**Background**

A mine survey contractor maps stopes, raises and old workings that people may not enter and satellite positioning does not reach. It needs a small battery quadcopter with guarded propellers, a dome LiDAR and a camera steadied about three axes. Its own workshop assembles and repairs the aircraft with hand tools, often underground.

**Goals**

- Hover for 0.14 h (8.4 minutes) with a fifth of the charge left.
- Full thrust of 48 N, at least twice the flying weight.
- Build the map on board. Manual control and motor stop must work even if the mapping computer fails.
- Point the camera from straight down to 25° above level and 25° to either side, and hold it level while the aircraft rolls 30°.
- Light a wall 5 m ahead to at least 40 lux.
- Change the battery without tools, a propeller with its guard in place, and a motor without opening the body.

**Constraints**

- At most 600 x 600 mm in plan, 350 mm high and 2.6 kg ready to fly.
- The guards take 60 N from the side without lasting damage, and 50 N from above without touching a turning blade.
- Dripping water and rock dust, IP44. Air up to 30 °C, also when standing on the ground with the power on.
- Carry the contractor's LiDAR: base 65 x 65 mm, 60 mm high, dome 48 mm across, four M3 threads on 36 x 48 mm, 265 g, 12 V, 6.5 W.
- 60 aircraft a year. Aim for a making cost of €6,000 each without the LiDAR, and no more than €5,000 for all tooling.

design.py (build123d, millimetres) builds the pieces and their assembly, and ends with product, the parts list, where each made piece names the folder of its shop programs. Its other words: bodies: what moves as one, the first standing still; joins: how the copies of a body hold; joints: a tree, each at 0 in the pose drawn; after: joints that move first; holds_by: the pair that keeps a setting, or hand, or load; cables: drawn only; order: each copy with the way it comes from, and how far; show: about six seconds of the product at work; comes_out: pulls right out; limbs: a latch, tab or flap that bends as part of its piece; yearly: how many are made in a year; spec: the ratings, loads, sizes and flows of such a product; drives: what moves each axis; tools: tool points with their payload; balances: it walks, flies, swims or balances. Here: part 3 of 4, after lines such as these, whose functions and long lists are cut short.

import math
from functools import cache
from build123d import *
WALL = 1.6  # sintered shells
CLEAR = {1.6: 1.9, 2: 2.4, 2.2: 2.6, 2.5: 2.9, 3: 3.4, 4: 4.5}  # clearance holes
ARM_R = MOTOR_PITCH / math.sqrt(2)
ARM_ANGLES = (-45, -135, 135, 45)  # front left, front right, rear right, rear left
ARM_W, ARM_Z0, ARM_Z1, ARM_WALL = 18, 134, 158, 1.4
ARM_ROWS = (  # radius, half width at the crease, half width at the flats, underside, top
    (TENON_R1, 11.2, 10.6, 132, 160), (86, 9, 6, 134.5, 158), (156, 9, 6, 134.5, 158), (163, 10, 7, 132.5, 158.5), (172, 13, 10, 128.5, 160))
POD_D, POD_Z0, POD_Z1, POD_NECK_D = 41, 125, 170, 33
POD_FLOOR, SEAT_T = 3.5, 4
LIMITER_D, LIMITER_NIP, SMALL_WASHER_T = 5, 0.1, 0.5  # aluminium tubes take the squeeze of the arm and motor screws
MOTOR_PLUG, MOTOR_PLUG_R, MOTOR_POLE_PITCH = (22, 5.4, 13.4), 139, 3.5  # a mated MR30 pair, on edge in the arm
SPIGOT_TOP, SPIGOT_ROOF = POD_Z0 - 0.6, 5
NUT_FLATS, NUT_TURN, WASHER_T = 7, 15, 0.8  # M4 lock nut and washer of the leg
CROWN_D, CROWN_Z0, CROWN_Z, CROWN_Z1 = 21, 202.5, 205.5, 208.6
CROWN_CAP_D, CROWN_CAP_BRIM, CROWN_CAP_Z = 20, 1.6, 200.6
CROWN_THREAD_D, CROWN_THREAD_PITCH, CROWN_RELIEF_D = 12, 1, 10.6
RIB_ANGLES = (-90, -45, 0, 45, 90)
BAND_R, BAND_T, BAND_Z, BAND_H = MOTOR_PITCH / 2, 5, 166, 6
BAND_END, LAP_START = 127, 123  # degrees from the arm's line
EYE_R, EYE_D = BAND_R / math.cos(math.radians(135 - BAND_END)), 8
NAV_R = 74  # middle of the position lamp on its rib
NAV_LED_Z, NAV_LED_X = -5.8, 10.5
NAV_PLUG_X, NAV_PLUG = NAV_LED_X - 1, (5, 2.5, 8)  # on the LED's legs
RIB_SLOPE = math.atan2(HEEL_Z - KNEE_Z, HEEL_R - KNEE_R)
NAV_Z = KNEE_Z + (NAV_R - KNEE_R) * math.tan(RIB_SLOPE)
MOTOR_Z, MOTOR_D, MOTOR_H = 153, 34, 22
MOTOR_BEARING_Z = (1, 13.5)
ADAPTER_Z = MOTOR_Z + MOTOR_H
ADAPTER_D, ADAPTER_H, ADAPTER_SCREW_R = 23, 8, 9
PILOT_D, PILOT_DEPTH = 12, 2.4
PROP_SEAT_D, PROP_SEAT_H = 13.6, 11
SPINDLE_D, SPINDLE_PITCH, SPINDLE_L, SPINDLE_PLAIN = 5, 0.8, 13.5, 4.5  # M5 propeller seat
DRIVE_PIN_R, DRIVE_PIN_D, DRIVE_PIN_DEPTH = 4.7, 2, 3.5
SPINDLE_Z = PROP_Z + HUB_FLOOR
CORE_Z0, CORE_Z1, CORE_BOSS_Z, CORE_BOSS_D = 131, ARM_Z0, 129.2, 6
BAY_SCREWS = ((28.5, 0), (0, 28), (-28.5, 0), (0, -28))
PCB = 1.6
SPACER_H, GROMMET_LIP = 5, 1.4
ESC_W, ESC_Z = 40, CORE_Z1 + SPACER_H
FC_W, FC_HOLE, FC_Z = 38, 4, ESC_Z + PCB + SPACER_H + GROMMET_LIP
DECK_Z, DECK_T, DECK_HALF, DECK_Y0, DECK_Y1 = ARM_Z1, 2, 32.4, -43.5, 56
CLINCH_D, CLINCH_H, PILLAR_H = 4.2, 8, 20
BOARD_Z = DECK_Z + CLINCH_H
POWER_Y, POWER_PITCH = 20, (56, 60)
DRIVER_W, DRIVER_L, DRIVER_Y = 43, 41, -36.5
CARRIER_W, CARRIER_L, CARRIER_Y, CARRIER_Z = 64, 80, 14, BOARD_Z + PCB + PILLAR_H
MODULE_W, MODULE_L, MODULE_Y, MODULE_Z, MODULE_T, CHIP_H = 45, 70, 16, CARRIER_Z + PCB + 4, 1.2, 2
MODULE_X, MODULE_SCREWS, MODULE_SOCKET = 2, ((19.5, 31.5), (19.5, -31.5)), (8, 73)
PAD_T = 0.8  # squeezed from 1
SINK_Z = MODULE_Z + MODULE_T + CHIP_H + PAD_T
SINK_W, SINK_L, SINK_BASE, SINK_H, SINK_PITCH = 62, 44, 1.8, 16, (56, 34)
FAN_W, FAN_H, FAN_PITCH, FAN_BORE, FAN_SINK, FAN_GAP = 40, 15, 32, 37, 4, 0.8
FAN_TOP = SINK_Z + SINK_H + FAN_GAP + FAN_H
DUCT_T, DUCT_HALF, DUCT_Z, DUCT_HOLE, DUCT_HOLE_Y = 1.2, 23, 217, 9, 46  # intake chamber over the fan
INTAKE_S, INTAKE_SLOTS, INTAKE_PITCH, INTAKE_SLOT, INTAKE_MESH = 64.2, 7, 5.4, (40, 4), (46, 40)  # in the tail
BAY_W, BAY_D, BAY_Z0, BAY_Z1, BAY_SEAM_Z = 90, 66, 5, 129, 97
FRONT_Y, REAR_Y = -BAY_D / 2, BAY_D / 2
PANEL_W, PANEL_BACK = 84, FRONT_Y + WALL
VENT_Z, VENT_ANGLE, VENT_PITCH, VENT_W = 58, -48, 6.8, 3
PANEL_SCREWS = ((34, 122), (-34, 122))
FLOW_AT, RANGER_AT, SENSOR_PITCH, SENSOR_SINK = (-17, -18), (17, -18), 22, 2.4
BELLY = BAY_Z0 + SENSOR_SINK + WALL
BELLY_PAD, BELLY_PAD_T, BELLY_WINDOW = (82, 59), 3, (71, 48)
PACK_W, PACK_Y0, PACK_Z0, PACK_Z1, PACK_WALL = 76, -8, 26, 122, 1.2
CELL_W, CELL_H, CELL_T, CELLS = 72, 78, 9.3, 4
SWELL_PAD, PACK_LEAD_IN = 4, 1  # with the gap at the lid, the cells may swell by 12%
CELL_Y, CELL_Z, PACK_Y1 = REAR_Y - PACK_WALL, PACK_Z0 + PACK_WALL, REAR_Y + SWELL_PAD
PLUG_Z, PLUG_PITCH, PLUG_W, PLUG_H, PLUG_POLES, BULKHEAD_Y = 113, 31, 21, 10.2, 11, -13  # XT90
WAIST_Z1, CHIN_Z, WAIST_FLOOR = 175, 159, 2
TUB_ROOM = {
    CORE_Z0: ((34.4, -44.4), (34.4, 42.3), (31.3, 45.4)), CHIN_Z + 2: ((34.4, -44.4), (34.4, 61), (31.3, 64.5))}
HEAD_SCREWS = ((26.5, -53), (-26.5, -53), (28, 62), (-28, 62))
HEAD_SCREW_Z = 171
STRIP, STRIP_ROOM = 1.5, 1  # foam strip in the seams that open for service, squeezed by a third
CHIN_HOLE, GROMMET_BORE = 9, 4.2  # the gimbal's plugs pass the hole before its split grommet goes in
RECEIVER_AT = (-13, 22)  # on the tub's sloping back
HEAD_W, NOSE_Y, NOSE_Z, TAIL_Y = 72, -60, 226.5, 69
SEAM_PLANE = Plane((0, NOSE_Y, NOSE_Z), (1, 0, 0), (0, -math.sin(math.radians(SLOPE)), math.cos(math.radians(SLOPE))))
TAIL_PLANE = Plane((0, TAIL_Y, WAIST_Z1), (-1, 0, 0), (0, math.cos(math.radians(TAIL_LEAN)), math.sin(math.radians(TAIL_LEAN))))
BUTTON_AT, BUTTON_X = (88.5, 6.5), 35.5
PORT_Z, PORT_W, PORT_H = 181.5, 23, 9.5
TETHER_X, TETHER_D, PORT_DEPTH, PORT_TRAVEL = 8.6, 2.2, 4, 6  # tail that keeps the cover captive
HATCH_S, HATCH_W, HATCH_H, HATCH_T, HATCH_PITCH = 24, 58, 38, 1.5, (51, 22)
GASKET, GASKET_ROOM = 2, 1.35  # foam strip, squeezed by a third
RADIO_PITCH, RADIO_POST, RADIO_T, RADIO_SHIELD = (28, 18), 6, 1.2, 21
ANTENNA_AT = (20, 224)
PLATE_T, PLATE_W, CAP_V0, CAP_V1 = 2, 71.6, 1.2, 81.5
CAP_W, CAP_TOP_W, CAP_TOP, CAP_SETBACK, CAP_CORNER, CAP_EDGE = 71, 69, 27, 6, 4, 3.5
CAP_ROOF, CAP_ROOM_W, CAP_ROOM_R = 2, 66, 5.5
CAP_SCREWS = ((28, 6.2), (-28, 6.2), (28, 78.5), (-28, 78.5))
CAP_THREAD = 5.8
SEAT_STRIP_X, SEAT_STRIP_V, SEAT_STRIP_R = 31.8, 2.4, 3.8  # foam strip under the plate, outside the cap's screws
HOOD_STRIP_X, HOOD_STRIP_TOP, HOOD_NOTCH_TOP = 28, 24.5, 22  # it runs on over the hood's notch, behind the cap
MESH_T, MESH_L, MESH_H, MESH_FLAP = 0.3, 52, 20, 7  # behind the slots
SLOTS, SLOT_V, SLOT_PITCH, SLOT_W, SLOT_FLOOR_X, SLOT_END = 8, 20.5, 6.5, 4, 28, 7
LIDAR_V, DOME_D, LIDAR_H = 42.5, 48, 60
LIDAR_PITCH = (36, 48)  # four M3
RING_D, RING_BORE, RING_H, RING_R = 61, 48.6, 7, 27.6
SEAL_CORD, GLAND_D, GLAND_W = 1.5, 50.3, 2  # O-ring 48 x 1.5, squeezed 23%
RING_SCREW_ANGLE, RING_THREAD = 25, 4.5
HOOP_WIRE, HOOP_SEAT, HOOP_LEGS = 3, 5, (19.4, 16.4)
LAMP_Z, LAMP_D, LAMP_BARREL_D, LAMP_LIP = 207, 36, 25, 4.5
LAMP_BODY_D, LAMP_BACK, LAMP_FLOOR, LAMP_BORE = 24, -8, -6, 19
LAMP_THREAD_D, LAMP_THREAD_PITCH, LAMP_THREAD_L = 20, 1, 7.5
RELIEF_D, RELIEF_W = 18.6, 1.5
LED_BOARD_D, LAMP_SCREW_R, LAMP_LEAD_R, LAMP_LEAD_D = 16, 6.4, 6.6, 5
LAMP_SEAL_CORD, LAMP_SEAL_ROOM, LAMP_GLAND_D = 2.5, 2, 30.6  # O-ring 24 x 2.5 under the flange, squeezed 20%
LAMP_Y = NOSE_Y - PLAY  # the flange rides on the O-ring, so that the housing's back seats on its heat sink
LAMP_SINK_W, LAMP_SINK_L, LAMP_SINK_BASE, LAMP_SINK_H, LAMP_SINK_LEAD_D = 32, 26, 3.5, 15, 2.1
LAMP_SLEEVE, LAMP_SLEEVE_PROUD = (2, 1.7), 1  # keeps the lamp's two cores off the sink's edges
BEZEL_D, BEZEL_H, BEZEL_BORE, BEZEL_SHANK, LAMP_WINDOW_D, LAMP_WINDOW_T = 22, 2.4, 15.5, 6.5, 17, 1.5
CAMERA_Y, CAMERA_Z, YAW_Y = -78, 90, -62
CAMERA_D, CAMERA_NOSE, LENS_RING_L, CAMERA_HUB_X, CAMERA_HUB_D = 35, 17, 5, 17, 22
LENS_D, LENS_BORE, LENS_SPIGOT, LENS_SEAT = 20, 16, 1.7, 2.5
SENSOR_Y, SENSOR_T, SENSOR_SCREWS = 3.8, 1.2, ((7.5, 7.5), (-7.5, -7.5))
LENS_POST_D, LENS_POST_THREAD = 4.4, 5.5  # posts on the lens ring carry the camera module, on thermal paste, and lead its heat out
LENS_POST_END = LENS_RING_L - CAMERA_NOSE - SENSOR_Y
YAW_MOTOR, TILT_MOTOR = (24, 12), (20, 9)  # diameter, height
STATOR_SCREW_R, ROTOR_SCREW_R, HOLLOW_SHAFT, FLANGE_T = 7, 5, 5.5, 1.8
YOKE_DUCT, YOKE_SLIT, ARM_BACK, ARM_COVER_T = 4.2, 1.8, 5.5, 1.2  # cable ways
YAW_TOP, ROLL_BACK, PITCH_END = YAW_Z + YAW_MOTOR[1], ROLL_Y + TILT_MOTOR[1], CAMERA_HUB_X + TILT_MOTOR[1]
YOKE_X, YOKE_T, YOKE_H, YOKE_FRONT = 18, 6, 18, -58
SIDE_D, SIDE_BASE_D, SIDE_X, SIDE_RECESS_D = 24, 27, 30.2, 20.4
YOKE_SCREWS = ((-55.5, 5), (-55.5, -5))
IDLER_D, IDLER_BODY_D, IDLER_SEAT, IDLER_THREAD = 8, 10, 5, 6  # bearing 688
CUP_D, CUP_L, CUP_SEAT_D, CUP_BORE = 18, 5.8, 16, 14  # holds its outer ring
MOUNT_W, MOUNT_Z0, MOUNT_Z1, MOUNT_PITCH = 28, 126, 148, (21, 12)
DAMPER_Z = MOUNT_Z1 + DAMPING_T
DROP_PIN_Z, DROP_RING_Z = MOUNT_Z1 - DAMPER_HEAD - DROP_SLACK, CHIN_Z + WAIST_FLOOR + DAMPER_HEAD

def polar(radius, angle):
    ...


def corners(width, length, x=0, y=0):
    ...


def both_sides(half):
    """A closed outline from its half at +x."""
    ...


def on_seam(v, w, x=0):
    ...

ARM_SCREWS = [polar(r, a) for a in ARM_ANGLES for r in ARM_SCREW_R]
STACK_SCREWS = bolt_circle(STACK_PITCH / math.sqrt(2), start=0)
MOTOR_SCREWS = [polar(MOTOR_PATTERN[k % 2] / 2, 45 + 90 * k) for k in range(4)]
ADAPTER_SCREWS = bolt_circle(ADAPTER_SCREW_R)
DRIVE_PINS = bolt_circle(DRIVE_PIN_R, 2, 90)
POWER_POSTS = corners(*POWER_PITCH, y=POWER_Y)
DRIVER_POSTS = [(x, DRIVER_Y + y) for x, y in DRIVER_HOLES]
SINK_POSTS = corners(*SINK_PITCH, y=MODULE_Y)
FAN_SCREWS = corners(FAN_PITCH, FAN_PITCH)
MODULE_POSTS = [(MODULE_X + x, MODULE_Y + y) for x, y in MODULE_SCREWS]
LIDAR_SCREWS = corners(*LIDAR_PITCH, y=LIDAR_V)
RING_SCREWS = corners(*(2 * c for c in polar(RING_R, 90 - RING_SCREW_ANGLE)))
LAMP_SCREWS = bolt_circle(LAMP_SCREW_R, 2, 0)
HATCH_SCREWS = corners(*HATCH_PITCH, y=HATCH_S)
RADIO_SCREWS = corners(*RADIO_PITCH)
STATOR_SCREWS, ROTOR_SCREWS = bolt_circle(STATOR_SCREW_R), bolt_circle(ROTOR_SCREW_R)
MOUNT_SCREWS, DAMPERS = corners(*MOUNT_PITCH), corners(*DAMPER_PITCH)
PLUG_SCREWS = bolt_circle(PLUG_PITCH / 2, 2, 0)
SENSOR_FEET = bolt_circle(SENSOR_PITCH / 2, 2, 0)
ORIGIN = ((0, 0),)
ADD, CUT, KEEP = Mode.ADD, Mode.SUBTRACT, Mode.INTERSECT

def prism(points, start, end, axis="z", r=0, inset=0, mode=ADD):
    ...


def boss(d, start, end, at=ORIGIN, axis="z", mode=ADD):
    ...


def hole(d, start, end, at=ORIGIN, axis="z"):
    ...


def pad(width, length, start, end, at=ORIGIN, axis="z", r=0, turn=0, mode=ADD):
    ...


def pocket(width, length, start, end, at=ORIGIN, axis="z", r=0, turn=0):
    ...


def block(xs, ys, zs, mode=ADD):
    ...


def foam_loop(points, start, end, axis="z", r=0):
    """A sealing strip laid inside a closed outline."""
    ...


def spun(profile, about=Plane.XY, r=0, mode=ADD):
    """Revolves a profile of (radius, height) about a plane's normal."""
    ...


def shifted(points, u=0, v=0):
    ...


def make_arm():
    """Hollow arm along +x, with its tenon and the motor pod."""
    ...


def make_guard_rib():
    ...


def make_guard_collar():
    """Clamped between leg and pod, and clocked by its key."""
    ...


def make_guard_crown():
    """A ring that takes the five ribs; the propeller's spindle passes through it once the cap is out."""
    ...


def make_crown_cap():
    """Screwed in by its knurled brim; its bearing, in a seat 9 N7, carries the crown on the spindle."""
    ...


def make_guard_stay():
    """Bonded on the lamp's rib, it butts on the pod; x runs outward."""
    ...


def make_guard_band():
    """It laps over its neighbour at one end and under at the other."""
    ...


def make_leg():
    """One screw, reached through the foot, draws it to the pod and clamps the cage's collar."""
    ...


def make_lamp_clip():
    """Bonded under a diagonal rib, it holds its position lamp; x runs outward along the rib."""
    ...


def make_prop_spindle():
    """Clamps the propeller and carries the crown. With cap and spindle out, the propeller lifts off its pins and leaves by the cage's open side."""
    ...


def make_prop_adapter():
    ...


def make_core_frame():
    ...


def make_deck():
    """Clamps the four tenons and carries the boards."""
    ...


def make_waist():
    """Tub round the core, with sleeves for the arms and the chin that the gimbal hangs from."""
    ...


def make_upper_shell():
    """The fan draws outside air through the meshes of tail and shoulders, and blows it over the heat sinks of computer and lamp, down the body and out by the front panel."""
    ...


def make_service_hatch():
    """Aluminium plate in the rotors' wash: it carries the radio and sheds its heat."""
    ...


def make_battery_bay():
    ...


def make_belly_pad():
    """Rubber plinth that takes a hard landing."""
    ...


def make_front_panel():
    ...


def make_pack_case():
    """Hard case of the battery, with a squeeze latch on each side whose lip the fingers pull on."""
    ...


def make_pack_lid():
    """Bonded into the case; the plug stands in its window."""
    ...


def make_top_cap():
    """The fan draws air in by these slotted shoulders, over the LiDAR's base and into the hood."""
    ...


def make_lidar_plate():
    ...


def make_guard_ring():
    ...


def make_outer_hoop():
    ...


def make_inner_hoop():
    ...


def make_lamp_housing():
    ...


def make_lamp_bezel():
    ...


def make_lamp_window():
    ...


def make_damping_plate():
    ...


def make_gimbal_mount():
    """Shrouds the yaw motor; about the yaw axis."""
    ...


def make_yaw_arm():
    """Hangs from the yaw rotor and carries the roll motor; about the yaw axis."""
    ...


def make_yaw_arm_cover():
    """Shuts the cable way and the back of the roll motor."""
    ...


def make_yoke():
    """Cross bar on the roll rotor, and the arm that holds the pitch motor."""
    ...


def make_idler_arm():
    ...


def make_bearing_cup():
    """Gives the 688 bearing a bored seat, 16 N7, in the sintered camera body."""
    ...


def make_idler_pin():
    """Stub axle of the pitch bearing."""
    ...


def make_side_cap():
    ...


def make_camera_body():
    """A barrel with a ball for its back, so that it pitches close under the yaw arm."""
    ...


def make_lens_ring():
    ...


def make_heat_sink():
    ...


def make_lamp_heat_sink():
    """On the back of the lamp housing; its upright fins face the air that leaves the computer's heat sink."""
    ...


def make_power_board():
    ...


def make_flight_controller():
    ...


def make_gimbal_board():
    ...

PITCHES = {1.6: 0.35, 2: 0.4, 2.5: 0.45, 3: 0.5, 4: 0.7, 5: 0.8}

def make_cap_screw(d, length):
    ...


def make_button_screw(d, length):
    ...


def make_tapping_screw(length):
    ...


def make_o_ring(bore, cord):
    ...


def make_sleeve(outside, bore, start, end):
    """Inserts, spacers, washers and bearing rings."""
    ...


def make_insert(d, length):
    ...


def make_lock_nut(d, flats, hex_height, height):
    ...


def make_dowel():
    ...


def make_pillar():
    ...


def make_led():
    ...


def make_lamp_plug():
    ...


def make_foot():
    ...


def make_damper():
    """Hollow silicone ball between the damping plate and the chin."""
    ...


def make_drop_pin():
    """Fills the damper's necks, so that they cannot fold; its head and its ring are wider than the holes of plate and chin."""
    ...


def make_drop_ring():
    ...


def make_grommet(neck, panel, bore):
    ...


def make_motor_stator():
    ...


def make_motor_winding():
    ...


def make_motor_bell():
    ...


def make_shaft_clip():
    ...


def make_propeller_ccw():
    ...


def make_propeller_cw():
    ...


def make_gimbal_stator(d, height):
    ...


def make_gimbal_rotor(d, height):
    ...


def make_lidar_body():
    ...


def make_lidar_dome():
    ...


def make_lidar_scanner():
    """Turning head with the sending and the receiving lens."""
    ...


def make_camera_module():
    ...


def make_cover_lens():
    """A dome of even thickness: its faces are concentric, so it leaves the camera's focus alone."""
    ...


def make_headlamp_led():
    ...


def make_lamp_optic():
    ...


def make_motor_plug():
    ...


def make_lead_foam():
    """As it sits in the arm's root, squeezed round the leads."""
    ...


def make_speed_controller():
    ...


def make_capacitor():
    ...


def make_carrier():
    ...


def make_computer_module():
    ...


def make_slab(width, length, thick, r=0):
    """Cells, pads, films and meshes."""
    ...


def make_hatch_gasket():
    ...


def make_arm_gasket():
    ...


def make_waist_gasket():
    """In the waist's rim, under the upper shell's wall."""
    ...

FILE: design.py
@cache
def make_lidar_gasket():
    """One loop, in the seam's frame: round the seat under the LiDAR plate, and up the hood's face behind the top cap."""
    floor, rear = -STRIP_ROOM, CAP_V1 + STRIP_ROOM
    with BuildPart() as gasket:
        foam_loop(both_sides(((SEAT_STRIP_X, SEAT_STRIP_V), (SEAT_STRIP_X, rear + 2 * STRIP))), floor, floor + STRIP, r=(SEAT_STRIP_R, 0, 0, SEAT_STRIP_R))
        foam_loop(both_sides(((SEAT_STRIP_X, floor - 2 * STRIP), (SEAT_STRIP_X, PLATE_T), (HOOD_STRIP_X, HOOD_STRIP_TOP))), rear - STRIP, rear, "y", (0, 0, SEAT_STRIP_R, SEAT_STRIP_R, 0, 0))
        block((-HEAD_W / 2, HEAD_W / 2), (0, rear), (floor, CAP_TOP), KEEP)
    return gasket.part


@cache
def make_shoulder_mesh():
    """Folded into the corner between the cap's wall and its roof."""
    with BuildPart() as mesh:
        prism([(0, 0), (0, -MESH_H), (-MESH_T, -MESH_H), (-MESH_T, -MESH_T), (-MESH_FLAP, -MESH_T), (-MESH_FLAP, 0)], -MESH_L / 2, MESH_L / 2, "y")
    return mesh.part


@cache
def make_fan():
    with BuildPart() as fan:
        pad(FAN_W, FAN_W, 0, FAN_H, r=3)
        hole(FAN_BORE, 0, FAN_H)
        hole(CLEAR[3], 0, FAN_H, FAN_SCREWS)
        hole(6.2, 0, FAN_SINK, FAN_SCREWS)
        boss(17, 0, FAN_H - 1)
        for turn in (0, 90):
            pad(FAN_W - 2, 2, 0, 1.2, turn=turn)
        for k in range(7):
            pad(11, 0.8, 7, 17.4, [(0, 8)], Plane.YZ.rotated((0, 0, 360 * k / 7)), turn=45)
    return fan.part


@cache
def make_radio():
    with BuildPart() as radio:
        pad(34, 24, 0, RADIO_T, r=2)
        pad(RADIO_SHIELD, RADIO_SHIELD, RADIO_T, RADIO_T + RADIO_POST - HATCH_T - PAD_T, r=1)
        hole(CLEAR[2.5], 0, RADIO_T, RADIO_SCREWS)
    return radio.part


@cache
def make_belly_sensor(eyes):
    with BuildPart() as sensor:
        pad(SENSOR_PITCH + 6, 14, 0, 4.5, r=2)
        pad(16, 12, 4.5, 6 + 2 * eyes, r=1)
        hole(5.5, 0, 0.8, [(7 * (k - (eyes - 1) / 2), 0) for k in range(eyes)])
        hole(2, 0, 4.5, SENSOR_FEET)
    return sensor.part


@cache
def make_battery_socket():
    """XT90, on its flange; the leads leave upward."""
    with BuildPart() as socket:
        pad(PLUG_PITCH + 7, 15, -2, 0, axis="y", r=2)
        pad(PLUG_W + 2.6, PLUG_H + 2.8, -13, -2, axis="y", r=1)
        pocket(PLUG_W + 0.2, PLUG_H + 0.2, -7, 0, axis="y", r=1)
        hole(CLEAR[2.2], -2, 0, PLUG_SCREWS, "y")
    return socket.part


@cache
def make_battery_plug():
    with BuildPart() as plug:
        pad(PLUG_W, PLUG_H, BULKHEAD_Y - 7, PACK_Y0 + 9, axis="y", r=1)
        pad(PLUG_W + 4, PLUG_H + 2, PACK_Y0 + PACK_WALL + 2, PACK_Y0 + PACK_WALL + 4, axis="y", r=1)
    return plug.part


@cache
def make_protection_board():
    with BuildPart() as board:
        pad(62, 22, 0, 1.6, r=1)
        pad(6, 5, 1.6, 2.8, [(x, y) for x in (-21, -14, 14, 21) for y in (-6, 1)])
        pad(7, 7, 1.6, 2.8, [(0, 2)])
    return board.part


@cache
def make_safety_switch():
    with BuildPart() as switch:
        pad(9.8, 4.8, -8.5, -1.5, r=1.4)
        pad(9.2, 4.2, -1.5, 1, r=1.4)
        fillet(switch.faces().sort_by(Axis.Z)[-1].edges(), 0.8)
    return switch.part


@cache
def make_usb_socket():
    with BuildPart() as socket:
        pad(11.8, 5.8, -10, -1.5, r=1.4)
        pocket(8.4, 2.6, -8, -1.5, r=1.3)  # USB-C
    return socket.part


@cache
def make_port_cover():
    with BuildPart() as cover:
        pad(PORT_W - 1.4, PORT_H - 1.4, -1.5, 0, r=1)
        pad(8.7, 2.9, -5.5, -1.5, r=1.45)  # squeezed into the socket
        pocket(0.8, 5, -0.6, 0, [(-8, 0)])
        barb = -PORT_DEPTH - PORT_TRAVEL
        spun([(0, -1.5), (TETHER_D / 2, -1.5), (TETHER_D / 2, barb), (TETHER_D / 2 + 0.7, barb), (0.6, barb - 3), (0, barb - 3)], Plane.XY.shift_origin((TETHER_X, 0, 0)))
    return cover.part


# ---------------------------------------------------------------- places
UP, DOWN, FORE, AFT, LEFT, RIGHT = (0, 0, 1), (0, 0, -1), (0, -1, 0), (0, 1, 0), (1, 0, 0), (-1, 0, 0)
FLIP = Rot(180, 0, 0)
FACING = {FORE: Rot(90, 0, 0), AFT: Rot(-90, 0, 0), LEFT: Location(Plane.YZ), RIGHT: Location(Plane.YZ) * FLIP}
ARMS = [Rot(0, 0, angle) for angle in ARM_ANGLES]
PODS = [arm * Pos(ARM_R, 0, 0) for arm in ARMS]
MOTORS = [pod * Pos(0, 0, MOTOR_Z) for pod in PODS]
ADAPTERS = [pod * Pos(0, 0, ADAPTER_Z) for pod in PODS]
EYES = [pod * Pos(*polar(EYE_R, BAND_END), BAND_Z) for pod in PODS]
NAV_RIBS = (45, -45, 45, -45)
CLIPS = [pod * Rot(0, 0, rib) * Pos(NAV_R, 0, NAV_Z) * Rot(0, -math.degrees(RIB_SLOPE), 0) for pod, rib in zip(PODS, NAV_RIBS)]
ON_SEAM, ON_TAIL = Location(SEAM_PLANE), Location(TAIL_PLANE)
LIDAR, RING = ON_SEAM * Pos(0, LIDAR_V, PLATE_T), ON_SEAM * Pos(0, LIDAR_V, CAP_TOP)
LAMP, PORT = Pos(0, LAMP_Y, LAMP_Z) * FACING[FORE], Pos(0, NOSE_Y, PORT_Z) * FACING[FORE]
BUTTON = Location(Plane(on_seam(*BUTTON_AT, BUTTON_X), SEAM_PLANE.y_dir, LEFT))
HATCH = ON_TAIL * Pos(0, HATCH_S, 0)
RADIO = HATCH * Pos(0, 0, -RADIO_POST - RADIO_T)
CROWNS = [pod * Pos(0, 0, CROWN_CAP_Z) for pod in PODS]
STACK, YAW, CAMERA = Rot(0, 0, 45), Pos(0, YAW_Y, 0), Pos(0, CAMERA_Y, CAMERA_Z)
YAW_DRIVE = YAW * Pos(0, 0, YAW_TOP) * FLIP
ROLL_DRIVE = Pos(0, ROLL_BACK, CAMERA_Z) * FACING[FORE]
PITCH_DRIVE = CAMERA * Pos(PITCH_END, 0, 0) * FACING[RIGHT]
IDLER = CAMERA * Pos(-PITCH_END, 0, 0) * FACING[LEFT]
PITCH_BEARING = IDLER * Pos(0, 0, PITCH_END - CAMERA_HUB_X)
LENS_RING = CAMERA * Pos(0, LENS_RING_L - CAMERA_NOSE, 0) * FACING[FORE]
PROTECTION = Pos(0, 22, PACK_Z1 - PACK_WALL) * FLIP
(_, TUB_Y0), (_, TUB_Y1) = (half[-1] for half in TUB_ROOM.values())
RECEIVER = Location(Plane((0, TUB_Y0, CORE_Z0), LEFT, (0, CORE_Z0 - CHIN_Z - WAIST_FLOOR, TUB_Y1 - TUB_Y0))) * Pos(*RECEIVER_AT)


def places(frame, points, z, turn=Location()):
    return [frame * Pos(u, v, z) * turn for u, v in points]


WORLD, TO_NOSE = Location(), FACING[FORE]

if __name__ == "__main__":
    assembly = Compound(children=[
        WORLD * make_battery_bay(),  # Battery bay-1
        Pos(0, 0, BAY_Z0 - BELLY_PAD_T) * make_belly_pad(),  # Belly pad-1
        *[p * make_insert(3, 5) for p in places(WORLD, BAY_SCREWS, BAY_Z1)],  # Bay insert
        *[p * make_insert(2.5, 4) for p in places(TO_NOSE, PANEL_SCREWS, -PANEL_BACK)],  # Panel insert
        WORLD * make_front_panel(),  # Front panel-1
        Pos(0, PANEL_BACK, VENT_Z) * FACING[AFT] * make_slab(56, 56, MESH_T, 4),  # Vent mesh-1
        *[p * make_button_screw(2.5, 6) for p in places(TO_NOSE, PANEL_SCREWS, -FRONT_Y)],  # Panel screw
        Pos(0, BULKHEAD_Y, PLUG_Z) * make_battery_socket(),  # Battery socket-1
        *[p * make_tapping_screw(6.5) for p in places(TO_NOSE, shifted(PLUG_SCREWS, v=PLUG_Z), 2 - BULKHEAD_Y)],  # Socket screw
        Pos(*FLOW_AT, BELLY) * make_belly_sensor(1),  # Flow sensor-1
        Pos(*RANGER_AT, BELLY) * make_belly_sensor(2),  # Rangefinder-1
        *[p * make_cap_screw(2, 5) for at in (FLOW_AT, RANGER_AT) for p in places(Pos(*at, 0), SENSOR_FEET, BAY_Z0 + SENSOR_SINK, FLIP)],  # Sensor screw
        WORLD * make_pack_case(),  # Pack case-1
        WORLD * make_pack_lid(),  # Pack lid-1
        *[Pos(0, CELL_Y - k * CELL_T, CELL_Z + CELL_H / 2) * TO_NOSE * make_slab(CELL_W, CELL_H, CELL_T, 2) for k in range(CELLS)],  # Cell
        Pos(0, CELL_Y + SWELL_PAD, CELL_Z + CELL_H / 2) * TO_NOSE * make_slab(CELL_W, CELL_H, SWELL_PAD, 2),  # Swell pad-1
        PROTECTION * make_protection_board(),  # Protection board-1
        Pos(0, 0, PLUG_Z) * make_battery_plug(),  # Battery plug-1
        WORLD * make_waist(),  # Waist-1
        WORLD * make_waist_gasket(),  # Waist gasket-1
        YAW * Pos(0, 0, CHIN_Z) * make_grommet(CHIN_HOLE, WAIST_FLOOR, GROMMET_BORE),  # Chin grommet-1
        RECEIVER * make_slab(18, 11, 3, 1),  # Receiver-1
        WORLD * make_core_frame(),  # Core frame-1
        *[p * make_cap_screw(3, 10) for p in places(WORLD, BAY_SCREWS, CORE_Z1)],  # Bay screw
        *[p * make_sleeve(5, 3.2, 0, SPACER_H) for z in (CORE_Z1, ESC_Z + PCB) for p in places(WORLD, STACK_SCREWS, z)],  # Stack spacer
        STACK * Pos(0, 0, ESC_Z) * make_speed_controller(),  # Speed controller-1
        Pos(0, 5, ESC_Z) * make_capacitor(),  # Capacitor-1
        STACK * Pos(0, 0, FC_Z) * make_flight_controller(),  # Flight controller-1
        *[p * make_grommet(FC_HOLE, PCB, 3.1) for p in places(WORLD, STACK_SCREWS, FC_Z)],  # Grommet
        *[p * make_button_screw(3, 20) for p in places(WORLD, STACK_SCREWS, FC_Z + PCB + GROMMET_LIP)],  # Stack screw
        *[arm * make_arm() for arm in ARMS],  # Arm
        *[p * make_sleeve(LIMITER_D, 3.2, 0, ARM_Z1 - ARM_Z0 - LIMITER_NIP) for p in places(WORLD, ARM_SCREWS, ARM_Z0)],  # Arm limiter
        *[arm * Pos(MOTOR_PLUG_R, 0, ARM_ROWS[1][3] + ARM_WALL) * make_motor_plug() for arm in ARMS],  # Motor plug
        *[arm * make_lead_foam() for arm in ARMS],  # Lead foam
        *[arm * make_arm_gasket() for arm in ARMS],  # Arm gasket
        *[pod * Pos(0, 0, POD_Z0 + POD_FLOOR) * Rot(0, 0, NUT_TURN) * make_lock_nut(4, NUT_FLATS, 3.2, 5) for pod in PODS],  # Leg nut
        *[motor * make_motor_stator() for motor in MOTORS],  # Motor stator
        *[motor * make_motor_winding() for motor in MOTORS],  # Motor winding
        *[motor * make_motor_bell() for motor in MOTORS],  # Motor bell
        *[motor * Pos(0, 0, z) * make_sleeve(9, 5.9, 0, 4) for motor in MOTORS for z in MOTOR_BEARING_Z],  # Motor bearing outer
        *[motor * Pos(0, 0, z) * make_sleeve(5.6, 4, 0, 4) for motor in MOTORS for z in MOTOR_BEARING_Z],  # Motor bearing inner
        *[motor * make_sleeve(5.6, 4.05, 0.6, MOTOR_BEARING_Z[0]) for motor in MOTORS],  # Shaft washer
        *[motor * make_shaft_clip() for motor in MOTORS],  # Shaft clip
        *[p * make_sleeve(LIMITER_D, 3.2, 0, SEAT_T) for motor in MOTORS for p in places(motor, MOTOR_SCREWS, -SEAT_T)],  # Motor limiter
        *[p * make_sleeve(7, 3.2, 0, SMALL_WASHER_T) for motor in MOTORS for p in places(motor, MOTOR_SCREWS, -SEAT_T - SMALL_WASHER_T)],  # Motor washer
        *[p * make_button_screw(3, 8) for motor in MOTORS for p in places(motor, MOTOR_SCREWS, -SEAT_T - SMALL_WASHER_T, FLIP)],  # Motor screw
        *[adapter * make_prop_adapter() for adapter in ADAPTERS],  # Prop adapter
        *[p * make_cap_screw(2, 12) for adapter in ADAPTERS for p in places(adapter, ADAPTER_SCREWS, ADAPTER_H)],  # Adapter screw
        *[p * make_dowel() for adapter in ADAPTERS for p in places(adapter, DRIVE_PINS, PROP_SEAT_H - DRIVE_PIN_DEPTH)],  # Drive pin
        *[adapter * Pos(0, 0, PROP_SEAT_H) * make_propeller_cw() for adapter in ADAPTERS[0::2]],  # Propeller CW
        *[adapter * Pos(0, 0, PROP_SEAT_H) * make_propeller_ccw() for adapter in ADAPTERS[1::2]],  # Propeller CCW
        *[pod * Pos(0, 0, SPINDLE_Z) * make_prop_spindle() for pod in PODS],  # Prop spindle
        *[pod * make_guard_collar() for pod in PODS],  # Guard collar

        *[pod * Rot(0, 0, angle) * make_guard_rib() for pod in PODS for angle in RIB_ANGLES],  # Guard rib
        *[pod * make_guard_crown() for pod in PODS],  # Guard crown
        *[crown * make_crown_cap() for crown in CROWNS],  # Crown cap
        *[crown * make_sleeve(9, 5.9, 0, 4) for crown in CROWNS],  # Crown bearing outer
        *[crown * make_sleeve(5.6, 4, 0, 4) for crown in CROWNS],  # Crown bearing inner
        *[pod * Rot(0, 0, rib) * make_guard_stay() for pod, rib in zip(PODS, NAV_RIBS)],  # Guard stay
        *[pod * make_guard_band() for pod in PODS],  # Guard band
        *[eye * Pos(0, 0, BAND_H / 2) * make_button_screw(3, 12) for eye in EYES],  # Band screw
        *[eye * Pos(0, 0, -BAND_H / 2) * FLIP * make_lock_nut(3, 5.5, 2.4, 4) for eye in EYES],  # Band nut
        *[clip * make_lamp_clip() for clip in CLIPS],  # Lamp clip
        *[clip * Pos(NAV_LED_X, 0, NAV_LED_Z) * FACING[LEFT] * make_led() for clip in CLIPS],  # Position lamp
        *[clip * Pos(NAV_PLUG_X, 0, NAV_LED_Z) * FACING[RIGHT] * make_lamp_plug() for clip in CLIPS],  # Lamp plug
        *[pod * make_leg() for pod in PODS],  # Leg
        *[pod * Pos(0, 0, SPIGOT_TOP - SPIGOT_ROOF - WASHER_T) * make_sleeve(9, 4.3, 0, WASHER_T) for pod in PODS],  # Leg washer
        *[pod * Pos(0, 0, SPIGOT_TOP - SPIGOT_ROOF - WASHER_T) * FLIP * make_cap_screw(4, 16) for pod in PODS],  # Leg screw
        *[pod * make_foot() for pod in PODS],  # Foot
        Pos(0, 0, DECK_Z) * make_deck(),  # Deck-1
        *[p * make_cap_screw(3, 30) for p in places(WORLD, ARM_SCREWS, DECK_Z + DECK_T)],  # Arm screw
        *[p * make_sleeve(CLINCH_D, 3, 0, CLINCH_H) for p in places(WORLD, POWER_POSTS + DRIVER_POSTS, DECK_Z)],  # Clinch standoff
        Pos(0, POWER_Y, BOARD_Z) * make_power_board(),  # Power board-1
        Pos(0, DRIVER_Y, BOARD_Z) * make_gimbal_board(),  # Gimbal board-1
        *[p * make_button_screw(3, 6) for p in places(WORLD, DRIVER_POSTS, BOARD_Z + PCB) + places(WORLD, POWER_POSTS, CARRIER_Z + PCB)],  # Board screw
        *[p * make_pillar() for p in places(WORLD, POWER_POSTS, BOARD_Z + PCB)],  # Pillar
        Pos(0, 0, CARRIER_Z) * make_carrier(),  # Carrier-1
        Pos(MODULE_X, MODULE_Y, MODULE_Z) * make_computer_module(),  # Computer module-1
        *[p * make_cap_screw(2, 4) for p in places(WORLD, MODULE_POSTS, MODULE_Z + MODULE_T)],  # Module screw
        Pos(MODULE_X, MODULE_Y, SINK_Z - PAD_T) * make_slab(24, 24, PAD_T),  # Thermal pad-1
        Pos(0, MODULE_Y, SINK_Z) * make_heat_sink(),  # Heat sink-1
        *[p * make_cap_screw(2.5, 6) for p in places(WORLD, SINK_POSTS, SINK_Z + SINK_BASE)],  # Sink screw
        Pos(0, MODULE_Y, FAN_TOP - FAN_H) * make_fan(),  # Fan-1
        *[p * make_button_screw(3, 16) for p in places(Pos(0, MODULE_Y, 0), FAN_SCREWS, FAN_TOP - FAN_H + FAN_SINK, FLIP)],  # Fan screw
        *[p * make_insert(3, 5) for p in places(Pos(0, MODULE_Y, 0), FAN_SCREWS, FAN_TOP, FLIP)],  # Fan insert
        WORLD * make_upper_shell(),  # Upper shell-1
        ON_TAIL * Pos(0, INTAKE_S, 0) * make_slab(*INTAKE_MESH, MESH_T, 3),  # Intake mesh-1
        Pos(0, DUCT_HOLE_Y, DUCT_Z) * make_grommet(DUCT_HOLE, DUCT_T, GROMMET_BORE),  # Duct grommet-1
        *[p * make_insert(2.5, 4) for p in places(WORLD, HEAD_SCREWS, WAIST_Z1, FLIP)],  # Shell insert
        *[p * make_cap_screw(2.5, 8) for p in places(WORLD, HEAD_SCREWS, HEAD_SCREW_Z, FLIP)],  # Shell screw
        *[p * make_insert(2, 4) for p in places(ON_TAIL, HATCH_SCREWS, -HATCH_T)],  # Small insert
        HATCH * Pos(0, 0, -HATCH_T - GASKET_ROOM) * make_hatch_gasket(),  # Hatch gasket-1
        HATCH * Pos(0, 0, -HATCH_T) * make_service_hatch(),  # Service hatch-1
        *[p * make_sleeve(CLINCH_D, 2.5, 0, RADIO_POST) for p in places(HATCH, RADIO_SCREWS, 0, FLIP)],  # Radio standoff
        HATCH * Pos(0, 0, -HATCH_T - PAD_T) * make_slab(RADIO_SHIELD, RADIO_SHIELD, PAD_T),  # Radio pad-1
        *[p * make_cap_screw(2, 6) for p in places(ON_TAIL, HATCH_SCREWS, 0)],  # Hatch screw
        RADIO * make_radio(),  # Radio-1
        *[p * make_button_screw(2.5, 5) for p in places(RADIO, RADIO_SCREWS, 0, FLIP)],  # Radio screw
        *[Pos(s * (HEAD_W / 2 - WALL), *ANTENNA_AT) * FACING[way] * make_slab(40, 10, 0.3, 1) for s, way in ((1, RIGHT), (-1, LEFT))],  # Antenna
        BUTTON * make_safety_switch(),  # Safety switch-1
        PORT * make_usb_socket(),  # USB socket-1
        PORT * make_port_cover(),  # Port cover-1
        LAMP * make_lamp_housing(),  # Lamp housing-1
        LAMP * Pos(0, 0, -LAMP_SEAL_ROOM / 2) * make_o_ring(LAMP_BODY_D, LAMP_SEAL_CORD),  # Lamp seal-1
        LAMP * Pos(0, 0, LAMP_BACK) * FLIP * make_lamp_heat_sink(),  # Lamp heat sink-1
        LAMP * Pos(0, -LAMP_LEAD_R, LAMP_BACK) * make_sleeve(*LAMP_SLEEVE, -LAMP_SINK_H - LAMP_SLEEVE_PROUD, LAMP_SLEEVE_PROUD),  # Lamp lead sleeve-1
        LAMP * Pos(0, 0, LAMP_FLOOR) * make_headlamp_led(),  # Headlamp LED-1
        LAMP * Pos(0, 0, LAMP_FLOOR + PCB) * make_lamp_optic(),  # Lamp optic-1
        *[p * make_cap_screw(2, 8) for p in places(LAMP, LAMP_SCREWS, LAMP_FLOOR + PCB)],  # Lamp screw
        LAMP * Pos(0, 0, LAMP_LIP) * make_lamp_bezel(),  # Lamp bezel-1
        LAMP * Pos(0, 0, LAMP_LIP + BEZEL_H - LAMP_WINDOW_T) * make_lamp_window(),  # Lamp window-1
        ON_SEAM * make_lidar_gasket(),  # LiDAR gasket-1
        ON_SEAM * make_lidar_plate(),  # LiDAR plate-1
        LIDAR * make_lidar_body(),  # LiDAR body-1
        LIDAR * make_lidar_dome(),  # LiDAR dome-1
        LIDAR * make_lidar_scanner(),  # LiDAR scanner-1
        *[p * make_button_screw(3, 6) for p in places(ON_SEAM, LIDAR_SCREWS, 0, FLIP)],  # LiDAR screw
        ON_SEAM * make_top_cap(),  # Top cap-1
        *[ON_SEAM * Pos(0, SLOT_V + (SLOTS - 1) * SLOT_PITCH / 2, CAP_TOP - CAP_ROOF) * Rot(0, 0, turn) * Pos(CAP_ROOM_W / 2, 0, 0) * make_shoulder_mesh() for turn in (0, 180)],  # Shoulder mesh
        *[p * make_cap_screw(2.5, 10) for p in places(ON_SEAM, CAP_SCREWS, -3, FLIP)],  # Cap screw
        RING * make_guard_ring(),  # Guard ring-1
        RING * Pos(0, 0, GLAND_W / 2) * make_o_ring(DOME_D, SEAL_CORD),  # Dome seal-1
        *[p * make_cap_screw(2, 6) for p in places(RING, RING_SCREWS, -CAP_ROOF, FLIP)],  # Ring screw
        RING * Pos(0, 0, RING_H - HOOP_SEAT) * Rot(0, 0, 45) * make_outer_hoop(),  # Outer hoop-1
        RING * Pos(0, 0, RING_H - HOOP_SEAT) * Rot(0, 0, -45) * make_inner_hoop(),  # Inner hoop-1
        *[p * make_damper() for p in places(YAW, DAMPERS, DAMPER_Z)],  # Damper
        *[p * make_drop_pin() for p in places(YAW, DAMPERS, DROP_PIN_Z)],  # Drop pin
        *[p * make_drop_ring() for p in places(YAW, DAMPERS, DROP_RING_Z, Rot(0, 0, -90))],  # Drop pin ring
        YAW * Pos(0, 0, MOUNT_Z1) * make_damping_plate(),  # Damping plate-1
        *[p * make_tapping_screw(6.5) for p in places(YAW, MOUNT_SCREWS, DAMPER_Z)],  # Mount screw
        YAW * make_gimbal_mount(),  # Gimbal mount-1
        YAW_DRIVE * make_gimbal_stator(*YAW_MOTOR),  # Yaw stator-1
        YAW_DRIVE * make_gimbal_rotor(*YAW_MOTOR),  # Yaw rotor-1
        *[drive * make_gimbal_stator(*TILT_MOTOR) for drive in (ROLL_DRIVE, PITCH_DRIVE)],  # Tilt stator
        *[drive * make_gimbal_rotor(*TILT_MOTOR) for drive in (ROLL_DRIVE, PITCH_DRIVE)],  # Tilt rotor
        *[p * make_cap_screw(1.6, 4) for drive in (YAW_DRIVE, ROLL_DRIVE, PITCH_DRIVE) for p in places(drive, STATOR_SCREWS, -FLANGE_T, FLIP)],  # Stator screw
        *[p * make_cap_screw(1.6, 4) for drive, size in ((YAW_DRIVE, YAW_MOTOR), (ROLL_DRIVE, TILT_MOTOR), (PITCH_DRIVE, TILT_MOTOR)) for p in places(drive, ROTOR_SCREWS, size[1] + FLANGE_T)],  # Rotor screw
        YAW * make_yaw_arm(),  # Yaw arm-1
        Pos(0, ROLL_BACK + ARM_BACK, CAMERA_Z) * make_yaw_arm_cover(),  # Yaw arm cover-1
        CAMERA * make_yoke(),  # Yoke-1
        CAMERA * make_idler_arm(),  # Idler arm-1
        *[Pos(-YOKE_X - YOKE_T, y, CAMERA_Z + z) * FACING[RIGHT] * make_tapping_screw(13) for y, z in YOKE_SCREWS],  # Yoke screw
        IDLER * make_idler_pin(),  # Idler pin-1
        IDLER * Pos(0, 0, -FLANGE_T) * FLIP * make_button_screw(3, 6),  # Idler screw-1
        PITCH_BEARING * make_sleeve(10.6, IDLER_D, 0, IDLER_SEAT),  # Pitch bearing inner-1
        PITCH_BEARING * make_sleeve(CUP_SEAT_D, 10.9, 0, IDLER_SEAT),  # Pitch bearing outer-1
        PITCH_BEARING * make_bearing_cup(),  # Bearing cup-1
        *[CAMERA * Rot(0, turn, 0) * Pos(SIDE_X, 0, 0) * FACING[LEFT] * make_side_cap() for turn in (0, 180)],  # Side cap
        CAMERA * make_camera_body(),  # Camera body-1
        CAMERA * make_camera_module(),  # Camera module-1
        *[p * make_cap_screw(2, 6) for p in places(LENS_RING, SENSOR_SCREWS, LENS_POST_END - SENSOR_T, FLIP)],  # Camera screw
        LENS_RING * make_lens_ring(),  # Lens ring-1
        LENS_RING * Pos(0, 0, LENS_RING_L - LENS_SEAT) * make_cover_lens(),  # Cover lens-1
    ])


# ---------------------------------------------------------------- the product
def named(name, first, last=None):
    return [f"{name}-{k}" for k in range(first, (last or first) + 1)]


def share(name, k, count):
    """The copies of a piece that belong to the k-th arm or motor."""
    return named(name, (k - 1) * count + 1, k * count)


def made(name, material, finish, **more):
    return {name: {"folder": name.lower().replace(" ", "_"), "material": material, "finish": finish, **more}}


def unit(name, finish, grams, **more):
    return {"bought": name, "finish": finish, "grams": grams, **more}


def tapped(d, points, start, end):
    return [{"male": False, "d": d, "pitch": PITCHES[d], "from": [u, v, start], "to": [u, v, end]} for u, v in points]


def put(copies, way=None, travel=30, **more):
    step = {"put": [copies] if isinstance(copies, str) else copies, **more}
    return step if way is None else {**step, "from": list(way), "travel": travel}


def point(frame, x=0, y=0, z=0):
    return list((frame * Pos(x, y, z)).position)


def heading(frame, x=0, y=0, z=0):
    return list((frame * Pos(x, y, z)).position - frame.position)


def back(way):
    return [-c for c in way]


ALU, STRONG_ALU, SHEET = "aluminium 6061-T6", "aluminium 7075-T6", "aluminium 5052-H32"
GREY, BLACK, RED, SILVER, DARK = "#3d4147 plastic", "#17181b plastic", "#b3261e plastic", "aluminium", "#1a1b1e anodised"
MOTOR = "brushless outrunner motor 2808, 1200 rpm/V, 14.8 V 25 A, 12 teeth 14 poles, two bearings 684"
YAW_UNIT = "gimbal motor 24 x 12, 12 V 0.5 A, hollow shaft, two bearings, magnetic encoder"
TILT_UNIT = "gimbal motor 20 x 9, 12 V 0.4 A, hollow shaft, two bearings, magnetic encoder"
LIDAR_UNIT = "dome LiDAR 360 x 59 deg, 40 m, 12 V 6.5 W, IP67, with scanner motor"
FOUR = range(1, 5)
OUTWARD = [heading(arm, 1) for arm in ARMS]
NORMAL, TAILWARD = list(SEAM_PLANE.z_dir), list(TAIL_PLANE.z_dir)
PROPS = ["Propeller CW-1", "Propeller CCW-1", "Propeller CW-2", "Propeller CCW-2"]
ROTORS = ["rotor front left", "rotor front right", "rotor rear right", "rotor rear left"]
LATCHES, LATCH_SWING = {"left latch": 1, "right latch": -1}, 5
SPIN = [DOWN, UP, DOWN, UP]  # diagonal rotors turn the same way

pieces = {
    **{n: p for name in ("Upper shell", "Waist", "Battery bay", "Front panel", "Pack case", "Pack lid") for n, p in made(name, "PA12", GREY).items()},
    **{n: p for name in ("Arm", "Guard collar", "Guard band", "Guard stay", "Leg", "Lamp clip", "Gimbal mount", "Yaw arm", "Yaw arm cover", "Yoke", "Idler arm", "Camera body") for n, p in made(name, "PA12", BLACK).items()},
    **made("Guard rib", "PA6-GF30", BLACK),
    **made("Guard crown", "PA12", BLACK, threads=[{"male": False, "d": CROWN_THREAD_D, "pitch": CROWN_THREAD_PITCH, "from": [0, 0, CROWN_Z1], "to": [0, 0, CROWN_Z0]}]),
    **made("Crown cap", ALU, DARK, threads=[{"male": True, "d": CROWN_THREAD_D, "pitch": CROWN_THREAD_PITCH, "from": [0, 0, CROWN_Z1 - CROWN_CAP_Z - RELIEF_W], "to": [0, 0, 0]}]),
    **made("Belly pad", "rubber EPDM", "black rubber"),
    **made("Core frame", ALU, SILVER, threads=tapped(3, ARM_SCREWS + STACK_SCREWS, CORE_Z1, CORE_BOSS_Z)),
    **made("Top cap", ALU, SILVER, threads=tapped(2.5, CAP_SCREWS, PLATE_T, PLATE_T + CAP_THREAD)),
    **made("Guard ring", ALU, SILVER, threads=tapped(2, RING_SCREWS, 0, RING_THREAD)),
    **made("Prop adapter", ALU, DARK, threads=tapped(SPINDLE_D, ORIGIN, PROP_SEAT_H, PILOT_DEPTH)),
    **made("Prop spindle", STRONG_ALU, DARK, threads=[{"male": True, "d": SPINDLE_D, "pitch": SPINDLE_PITCH, "from": [0, 0, -SPINDLE_PLAIN], "to": [0, 0, -SPINDLE_L]}]),
    **made("Lamp housing", ALU, DARK, threads=[{"male": False, "d": LAMP_THREAD_D, "pitch": LAMP_THREAD_PITCH, "from": [0, 0, LAMP_LIP], "to": [0, 0, LAMP_LIP - LAMP_THREAD_L]}]),
    **made("Lamp bezel", ALU, SILVER, threads=[{"male": True, "d": LAMP_THREAD_D, "pitch": LAMP_THREAD_PITCH, "from": [0, 0, -RELIEF_W], "to": [0, 0, -BEZEL_SHANK]}]),
    **made("Lens ring", ALU, "#55585e anodised", threads=tapped(2, SENSOR_SCREWS, LENS_POST_END, LENS_POST_END + LENS_POST_THREAD)),
    **made("Side cap", ALU, DARK), **made("Bearing cup", ALU, SILVER),
    **made("Idler pin", ALU, SILVER, threads=tapped(3, ORIGIN, 0, IDLER_THREAD)),
    **made("Heat sink", "aluminium 6063-T6", DARK),
    **made("Lamp heat sink", "aluminium 6063-T6", DARK, threads=tapped(2, LAMP_SCREWS, 0, LAMP_SINK_BASE)),
    **made("Deck", SHEET, SILVER), **made("LiDAR plate", SHEET, SILVER), **made("Damping plate", SHEET, DARK), **made("Service hatch", SHEET, DARK),
    **made("Outer hoop", "stainless steel 304", "stainless steel"), **made("Inner hoop", "stainless steel 304", "stainless steel"),
    **made("Lamp window", "PC", "clear"),
    **{n: p for name in ("Power board", "Flight controller", "Gimbal board") for n, p in made(name, "FR4", "green").items()},
    "Motor stator": unit(MOTOR, "steel", 16, threads=tapped(3, MOTOR_SCREWS, 0, 3.6)),
    "Motor winding": unit(MOTOR, "copper", 11),
    "Motor bell": unit(MOTOR, DARK, 19, threads=tapped(2, ADAPTER_SCREWS, MOTOR_H, MOTOR_H - 4)),
    "Motor bearing outer": unit(MOTOR, "steel", 0.7), "Motor bearing inner": unit(MOTOR, "steel", 0.3),
    "Shaft washer": unit(MOTOR, "brass", 0.05), "Shaft clip": unit(MOTOR, "blackened steel", 0.1),
    "Propeller CW": unit("propeller 8.3 x 3.8 inch, clockwise, glass-filled nylon, bore 5", "#2b2d31 plastic", 10),
    "Propeller CCW": unit("propeller 8.3 x 3.8 inch, anticlockwise, glass-filled nylon, bore 5", "#2b2d31 plastic", 10),
    "Yaw stator": unit(YAW_UNIT, DARK, 10, threads=tapped(1.6, STATOR_SCREWS, 0, 2.9)),
    "Yaw rotor": unit(YAW_UNIT, DARK, 8, threads=tapped(1.6, ROTOR_SCREWS, YAW_MOTOR[1], YAW_MOTOR[1] - 2.9)),
    "Tilt stator": unit(TILT_UNIT, DARK, 6, threads=tapped(1.6, STATOR_SCREWS, 0, 2.9)),
    "Tilt rotor": unit(TILT_UNIT, DARK, 5, threads=tapped(1.6, ROTOR_SCREWS, TILT_MOTOR[1], TILT_MOTOR[1] - 2.9)),
    "LiDAR body": unit(LIDAR_UNIT, "#2a2d33 paint", 215, threads=tapped(3, corners(*LIDAR_PITCH), 0, 5.5)),
    "LiDAR dome": unit(LIDAR_UNIT, "#1478d8 plastic", 12), "LiDAR scanner": unit(LIDAR_UNIT, SILVER, 38),
    "Camera module": unit("4K camera module 20 x 20 with M12 lens and inertial sensor, 5 V 1.5 W", "black plastic", 9),
    "Cover lens": unit("coated glass dome window 20 x 1.2, concentric", "#1f86dc plastic", 1, material="glass"),
    "Headlamp LED": unit("white LED 9 V 0.55 A 5 W, 750 lm, 5 x 5 on a 16 mm copper-core board", "white plastic", 2.8),
    "Lamp optic": unit("40 degree collimating lens 15 for a 5 x 5 LED, with adhesive foot", "#9a9da2 plastic", 0.9, material="PC"),
    "Receiver": unit("control receiver with its own antenna, serial output, 5 V 0.3 W", "black plastic", 1.5),
    "Motor plug": unit("MR30 three-pole keyed connector, mated pair, 30 A", "#e0b020 plastic", 2.4),
    "Lead foam": unit("slit closed-cell EPDM foam plug 18 x 24 x 4", "black rubber", 0.15, material="foam"),
    "Speed controller": unit("four-channel speed controller 4 x 35 A, 4S, 30.5 x 30.5, with current sensors, limited to 20 A a channel", "#173a5e plastic", 16),
    "Capacitor": unit("electrolytic capacitor 680 uF 25 V, low ESR", "black plastic", 2),
    "Carrier": unit("carrier board with 260-pin socket for a 70 x 45 computer module, 12 V, with solid-state drive", "#1c5e34 plastic", 48,
                    threads=tapped(2, MODULE_POSTS, MODULE_Z - CARRIER_Z, PCB) + tapped(2.5, SINK_POSTS, SINK_Z - CARRIER_Z, SINK_Z - CARRIER_Z - 6)),
    "Computer module": unit("computer module 70 x 45 with graphics processor, 15 W", "#20242a plastic", 26),
    "Thermal pad": unit("thermal pad 24 x 24 x 1", "#8fa3c8 plastic", 1.5, material="silicone"),
    "Fan": unit("fan 40 x 40 x 15, 12 V 2 W, 5 l/s, 110 Pa, IP55", "black plastic", 19),
    "Radio pad": unit("thermal pad 21 x 21 x 1", "#8fa3c8 plastic", 1.1, material="silicone"),
    "Radio": unit("2.4 GHz video and telemetry radio module, 5 V 3 W", SILVER, 12),
    "Antenna": unit("adhesive film antenna 2.4 GHz, 40 x 10", "#b8862d plastic", 0.6),
    "Flow sensor": unit("optical flow sensor with infrared lamp, 5 V 0.2 W", "black plastic", 4, threads=tapped(2, SENSOR_FEET, 0, 4.5)),
    "Rangefinder": unit("laser rangefinder 8 m, 5 V 0.4 W", "black plastic", 5, threads=tapped(2, SENSOR_FEET, 0, 4.5)),
    "Cell": unit("lithium-polymer pouch cell 3.7 V 5000 mAh 25 C", SILVER, 110),
    "Protection board": unit("4S protection and balancing board 150 A, aluminium core, with thermistor and fuse", "#1c5e34 plastic", 14),
    "Swell pad": unit("adhesive foam cell pad 72 x 78 x 4", "black rubber", 1.2, material="foam"),
    "Battery plug": unit("XT90 battery connector, female, anti-spark, 90 A", "#e0b020 plastic", 8),
    "Battery socket": unit("XT90 panel connector, male, right-angle, 90 A", "#e0b020 plastic", 10),
    "Safety switch": unit("sealed latching push switch 10 x 5, 24 V 50 mA", SILVER, 1),
    "USB socket": unit("sealed USB-C panel socket with lead", "black plastic", 2),
    "Port cover": unit("USB-C dust cover with barbed tether", GREY, 0.4, material="silicone"),
    "Vent mesh": unit("adhesive water-repellent polyester vent mesh 56 x 56", "black plastic", 0.5, material="PET"),
    "Shoulder mesh": unit("adhesive water-repellent polyester vent mesh 52 x 27", "black plastic", 0.2, material="PET"),
    "Intake mesh": unit("adhesive water-repellent polyester vent mesh 46 x 40", "black plastic", 0.3, material="PET"),
    "Hatch gasket": unit("adhesive EPDM foam sealing strip 2 x 2, 140 long", "black rubber", 0.1, material="foam"),
    "Arm gasket": unit("adhesive EPDM foam sealing strip 1.5 x 1.5, 90 long", "black rubber", 0.03, material="foam"),
    "Waist gasket": unit("adhesive EPDM foam sealing strip 1.5 x 1.5, 390 long", "black rubber", 0.13, material="foam"),
    "LiDAR gasket": unit("adhesive EPDM foam sealing strip 1.5 x 1.5, 320 long", "black rubber", 0.11, material="foam"),
    "Chin grommet": unit("split rubber grommet for a 9 hole in 2, bore 4.2", "black rubber", 0.4, material="rubber"),
    "Duct grommet": unit("split rubber grommet for a 9 hole in 1.2, bore 4.2", "black rubber", 0.3, material="rubber"),
    "Lamp lead sleeve": unit("nylon insulating sleeve 2 x 1.7, cut to 17", "white plastic", 0.02, material="PA6"),
    "Lamp plug": unit("two-pole crimp socket with polarising rib, 2.54 pitch", "black plastic", 0.2),
    "Foot": unit("barbed rubber plug foot 18", "black rubber", 1.4, material="rubber"),
    "Damper": unit("silicone gimbal damper ball 9.5", "black rubber", 0.4, material="silicone"),

    "Drop pin": unit("gimbal anti-drop pin 2.2 x 20", "black plastic", 0.1, material="PA6"),
    "Drop pin ring": unit("lock ring for a gimbal anti-drop pin", "black plastic", 0.04, material="PA6"),
    "Arm limiter": unit("aluminium spacer tube 5 x 3.2, cut to 23.9", SILVER, 0.75, material=ALU),
    "Motor limiter": unit("aluminium spacer 5 x 3.2 x 4", SILVER, 0.13, material=ALU),
    "Grommet": unit("silicone damping grommet M3", "#2f6fd0 plastic", 0.1, material="silicone"),
    "Stack spacer": unit("nylon spacer 5 x 3.2 x 5", "white plastic", 0.1, material="PA6"),
    "Pillar": unit("aluminium hexagon pillar M3 x 20, male-female", SILVER, 1.1,
                   threads=[{"male": True, "d": 3, "pitch": 0.5, "from": [0, 0, 0], "to": [0, 0, -6]}, *tapped(3, ORIGIN, PILLAR_H, PILLAR_H - 7)]),
    "Position lamp": {"bought": "LED 3"},
    "Pitch bearing inner": {"bought": "BEARING 688"}, "Pitch bearing outer": {"bought": "BEARING 688"},
    "Crown bearing inner": {"bought": "BEARING 684"}, "Crown bearing outer": {"bought": "BEARING 684"},
    **{name: {"bought": size} for name, size in {
        "Bay insert": "INSERT M3x5", "Fan insert": "INSERT M3x5", "Panel insert": "INSERT M2.5x4", "Shell insert": "INSERT M2.5x4", "Small insert": "INSERT M2x4", "Dome seal": "ORING 48x1.5", "Lamp seal": "ORING 24x2.5",
        "Clinch standoff": "STANDOFF M3x8", "Drive pin": "ISO2338 2x6", "Leg nut": "ISO10511 M4", "Leg washer": "ISO7089 M4", "Motor washer": "ISO7089 M3", "Radio standoff": "STANDOFF M2.5x6"}.items()},
    **{name: {"bought": size, "finish": "blackened steel"} for name, size in {
        "Panel screw": "ISO7380 M2.5x6", "Socket screw": "TAPPING 2.2x6.5", "Sensor screw": "ISO4762 M2x5", "Bay screw": "ISO4762 M3x10", "Stack screw": "ISO7380 M3x20",
        "Motor screw": "ISO7380 M3x8", "Adapter screw": "ISO4762 M2x12", "Leg screw": "ISO4762 M4x16", "Band screw": "ISO7380 M3x12", "Band nut": "ISO10511 M3", "Arm screw": "ISO4762 M3x30", "Board screw": "ISO7380 M3x6",
        "Module screw": "ISO4762 M2x4", "Sink screw": "ISO4762 M2.5x6", "Fan screw": "ISO7380 M3x16", "Shell screw": "ISO4762 M2.5x8", "Hatch screw": "ISO4762 M2x6",
        "Radio screw": "ISO7380 M2.5x5", "Lamp screw": "ISO4762 M2x8", "LiDAR screw": "ISO7380 M3x6", "Cap screw": "ISO4762 M2.5x10", "Ring screw": "ISO4762 M2x6",
        "Mount screw": "TAPPING 2.2x6.5", "Stator screw": "ISO4762 M1.6x4", "Rotor screw": "ISO4762 M1.6x4", "Yoke screw": "TAPPING 2.2x13", "Idler screw": "ISO7380 M3x6",
        "Camera screw": "ISO4762 M2x6"}.items()},
}


def motor_rotor(k):
    return [f"Motor bell-{k}", *share("Motor bearing inner", k, 2), f"Shaft washer-{k}", f"Shaft clip-{k}"]


bodies = {
    "airframe": ["Core frame-1"],
    **{ROTORS[k - 1]: [*motor_rotor(k), f"Prop adapter-{k}", *share("Adapter screw", k, 4), *share("Drive pin", k, 2), PROPS[k - 1], f"Prop spindle-{k}", f"Crown bearing inner-{k}"] for k in FOUR},
    "scanner": ["LiDAR scanner-1"],
    "port cover": ["Port cover-1"],
    "battery": ["Pack case-1", "Pack lid-1", *named("Cell", 1, CELLS), "Swell pad-1", "Protection board-1", "Battery plug-1"],
    "yaw link": ["Yaw rotor-1", "Yaw arm-1", "Yaw arm cover-1", *share("Rotor screw", 1, 4), "Tilt stator-1", *share("Stator screw", 2, 4)],
    "roll link": ["Tilt rotor-1", "Yoke-1", *share("Rotor screw", 2, 4), "Tilt stator-2", *share("Stator screw", 3, 4), "Idler arm-1", *named("Yoke screw", 1, 2), "Idler pin-1", "Idler screw-1",
                  "Pitch bearing inner-1", *named("Side cap", 1, 2)],
    "camera": ["Tilt rotor-2", "Camera body-1", *share("Rotor screw", 3, 4), "Bearing cup-1", "Pitch bearing outer-1", "Camera module-1", *named("Camera screw", 1, 2), "Lens ring-1", "Cover lens-1"],
}

# Every screw, pillar and bezel thread that has no lock nut takes medium thread locker; the tapping screws hold by their own grip.
# Dowels, not the spindles, turn the propellers. Spindles and crown caps have a nylon locking patch, and the washers of motor and leg screws come captive.
# All boards are conformally coated. Thermal paste lies under the headlamp's LED, and between the lamp housing and its heat sink.
joins = [
    # knurled inserts are melted in, and clinch standoffs pressed until the sheet flows into their groove
    *[[insert, "Battery bay-1", "press"] for insert in named("Bay insert", 1, 4) + named("Panel insert", 1, 2)],
    *[[insert, "Upper shell-1", "press"] for insert in named("Shell insert", 1, 4) + named("Small insert", 1, 4) + named("Fan insert", 1, 4)],
    *[[standoff, "Deck-1", "press"] for standoff in named("Clinch standoff", 1, 8)],
    *[[standoff, "Service hatch-1", "press"] for standoff in named("Radio standoff", 1, 4)],
    *[join for k in FOUR for join in (
        [f"Leg nut-{k}", f"Arm-{k}", "glue"], [f"Lamp plug-{k}", f"Position lamp-{k}", "press"], [f"Foot-{k}", f"Leg-{k}", "press"], [f"Lead foam-{k}", f"Arm-{k}", "press"], [f"Arm gasket-{k}", f"Arm-{k}", "glue"],
        *([rib, f"Guard {holder}-{k}", "glue"] for rib in share("Guard rib", k, 5) for holder in ("collar", "crown", "band")),
        *([f"{part}-{k}", share("Guard rib", k, 5)[RIB_ANGLES.index(NAV_RIBS[k - 1])], "glue"] for part in ("Lamp clip", "Guard stay")), [f"Position lamp-{k}", f"Lamp clip-{k}", "glue"],
        *([limiter, f"Arm-{k}", "glue"] for limiter in share("Motor limiter", k, 4)), [f"Crown bearing outer-{k}", f"Crown cap-{k}", "press"], [f"Drop pin ring-{k}", f"Drop pin-{k}", "snap"],
        *([pin, f"Prop adapter-{k}", "press"] for pin in share("Drive pin", k, 2)),
        [f"Grommet-{k}", "Flight controller-1", "snap"], [f"Damper-{k}", "Damping plate-1", "snap"], [f"Damper-{k}", "Waist-1", "snap"],  # soft, and buttoned in
        [f"Cell-{k}", f"Cell-{k - 1}" if k > 1 else "Swell pad-1", "glue"])],  # double-sided tape
    ["Front panel-1", "Battery bay-1", "snap"], ["Vent mesh-1", "Front panel-1", "glue"], ["Belly pad-1", "Battery bay-1", "glue"], ["Receiver-1", "Waist-1", "glue"],
    ["Pack lid-1", "Pack case-1", "glue"], ["Battery plug-1", "Pack lid-1", "glue"], ["Protection board-1", "Pack case-1", "glue"], ["Swell pad-1", "Pack case-1", "glue"],
    ["Capacitor-1", "Speed controller-1", "solder"],  # by two leads, and staked with silicone
    ["Thermal pad-1", "Heat sink-1", "glue"], ["Radio pad-1", "Service hatch-1", "glue"],  # they cling by their own tack
    *[[part, "Upper shell-1", "glue"] for part in ("Antenna-1", "Antenna-2", "Safety switch-1", "USB socket-1", "Hatch gasket-1", "Intake mesh-1")],
    *[[mesh, "Top cap-1", "glue"] for mesh in named("Shoulder mesh", 1, 2)], ["Chin grommet-1", "Waist-1", "snap"], ["Duct grommet-1", "Upper shell-1", "snap"],
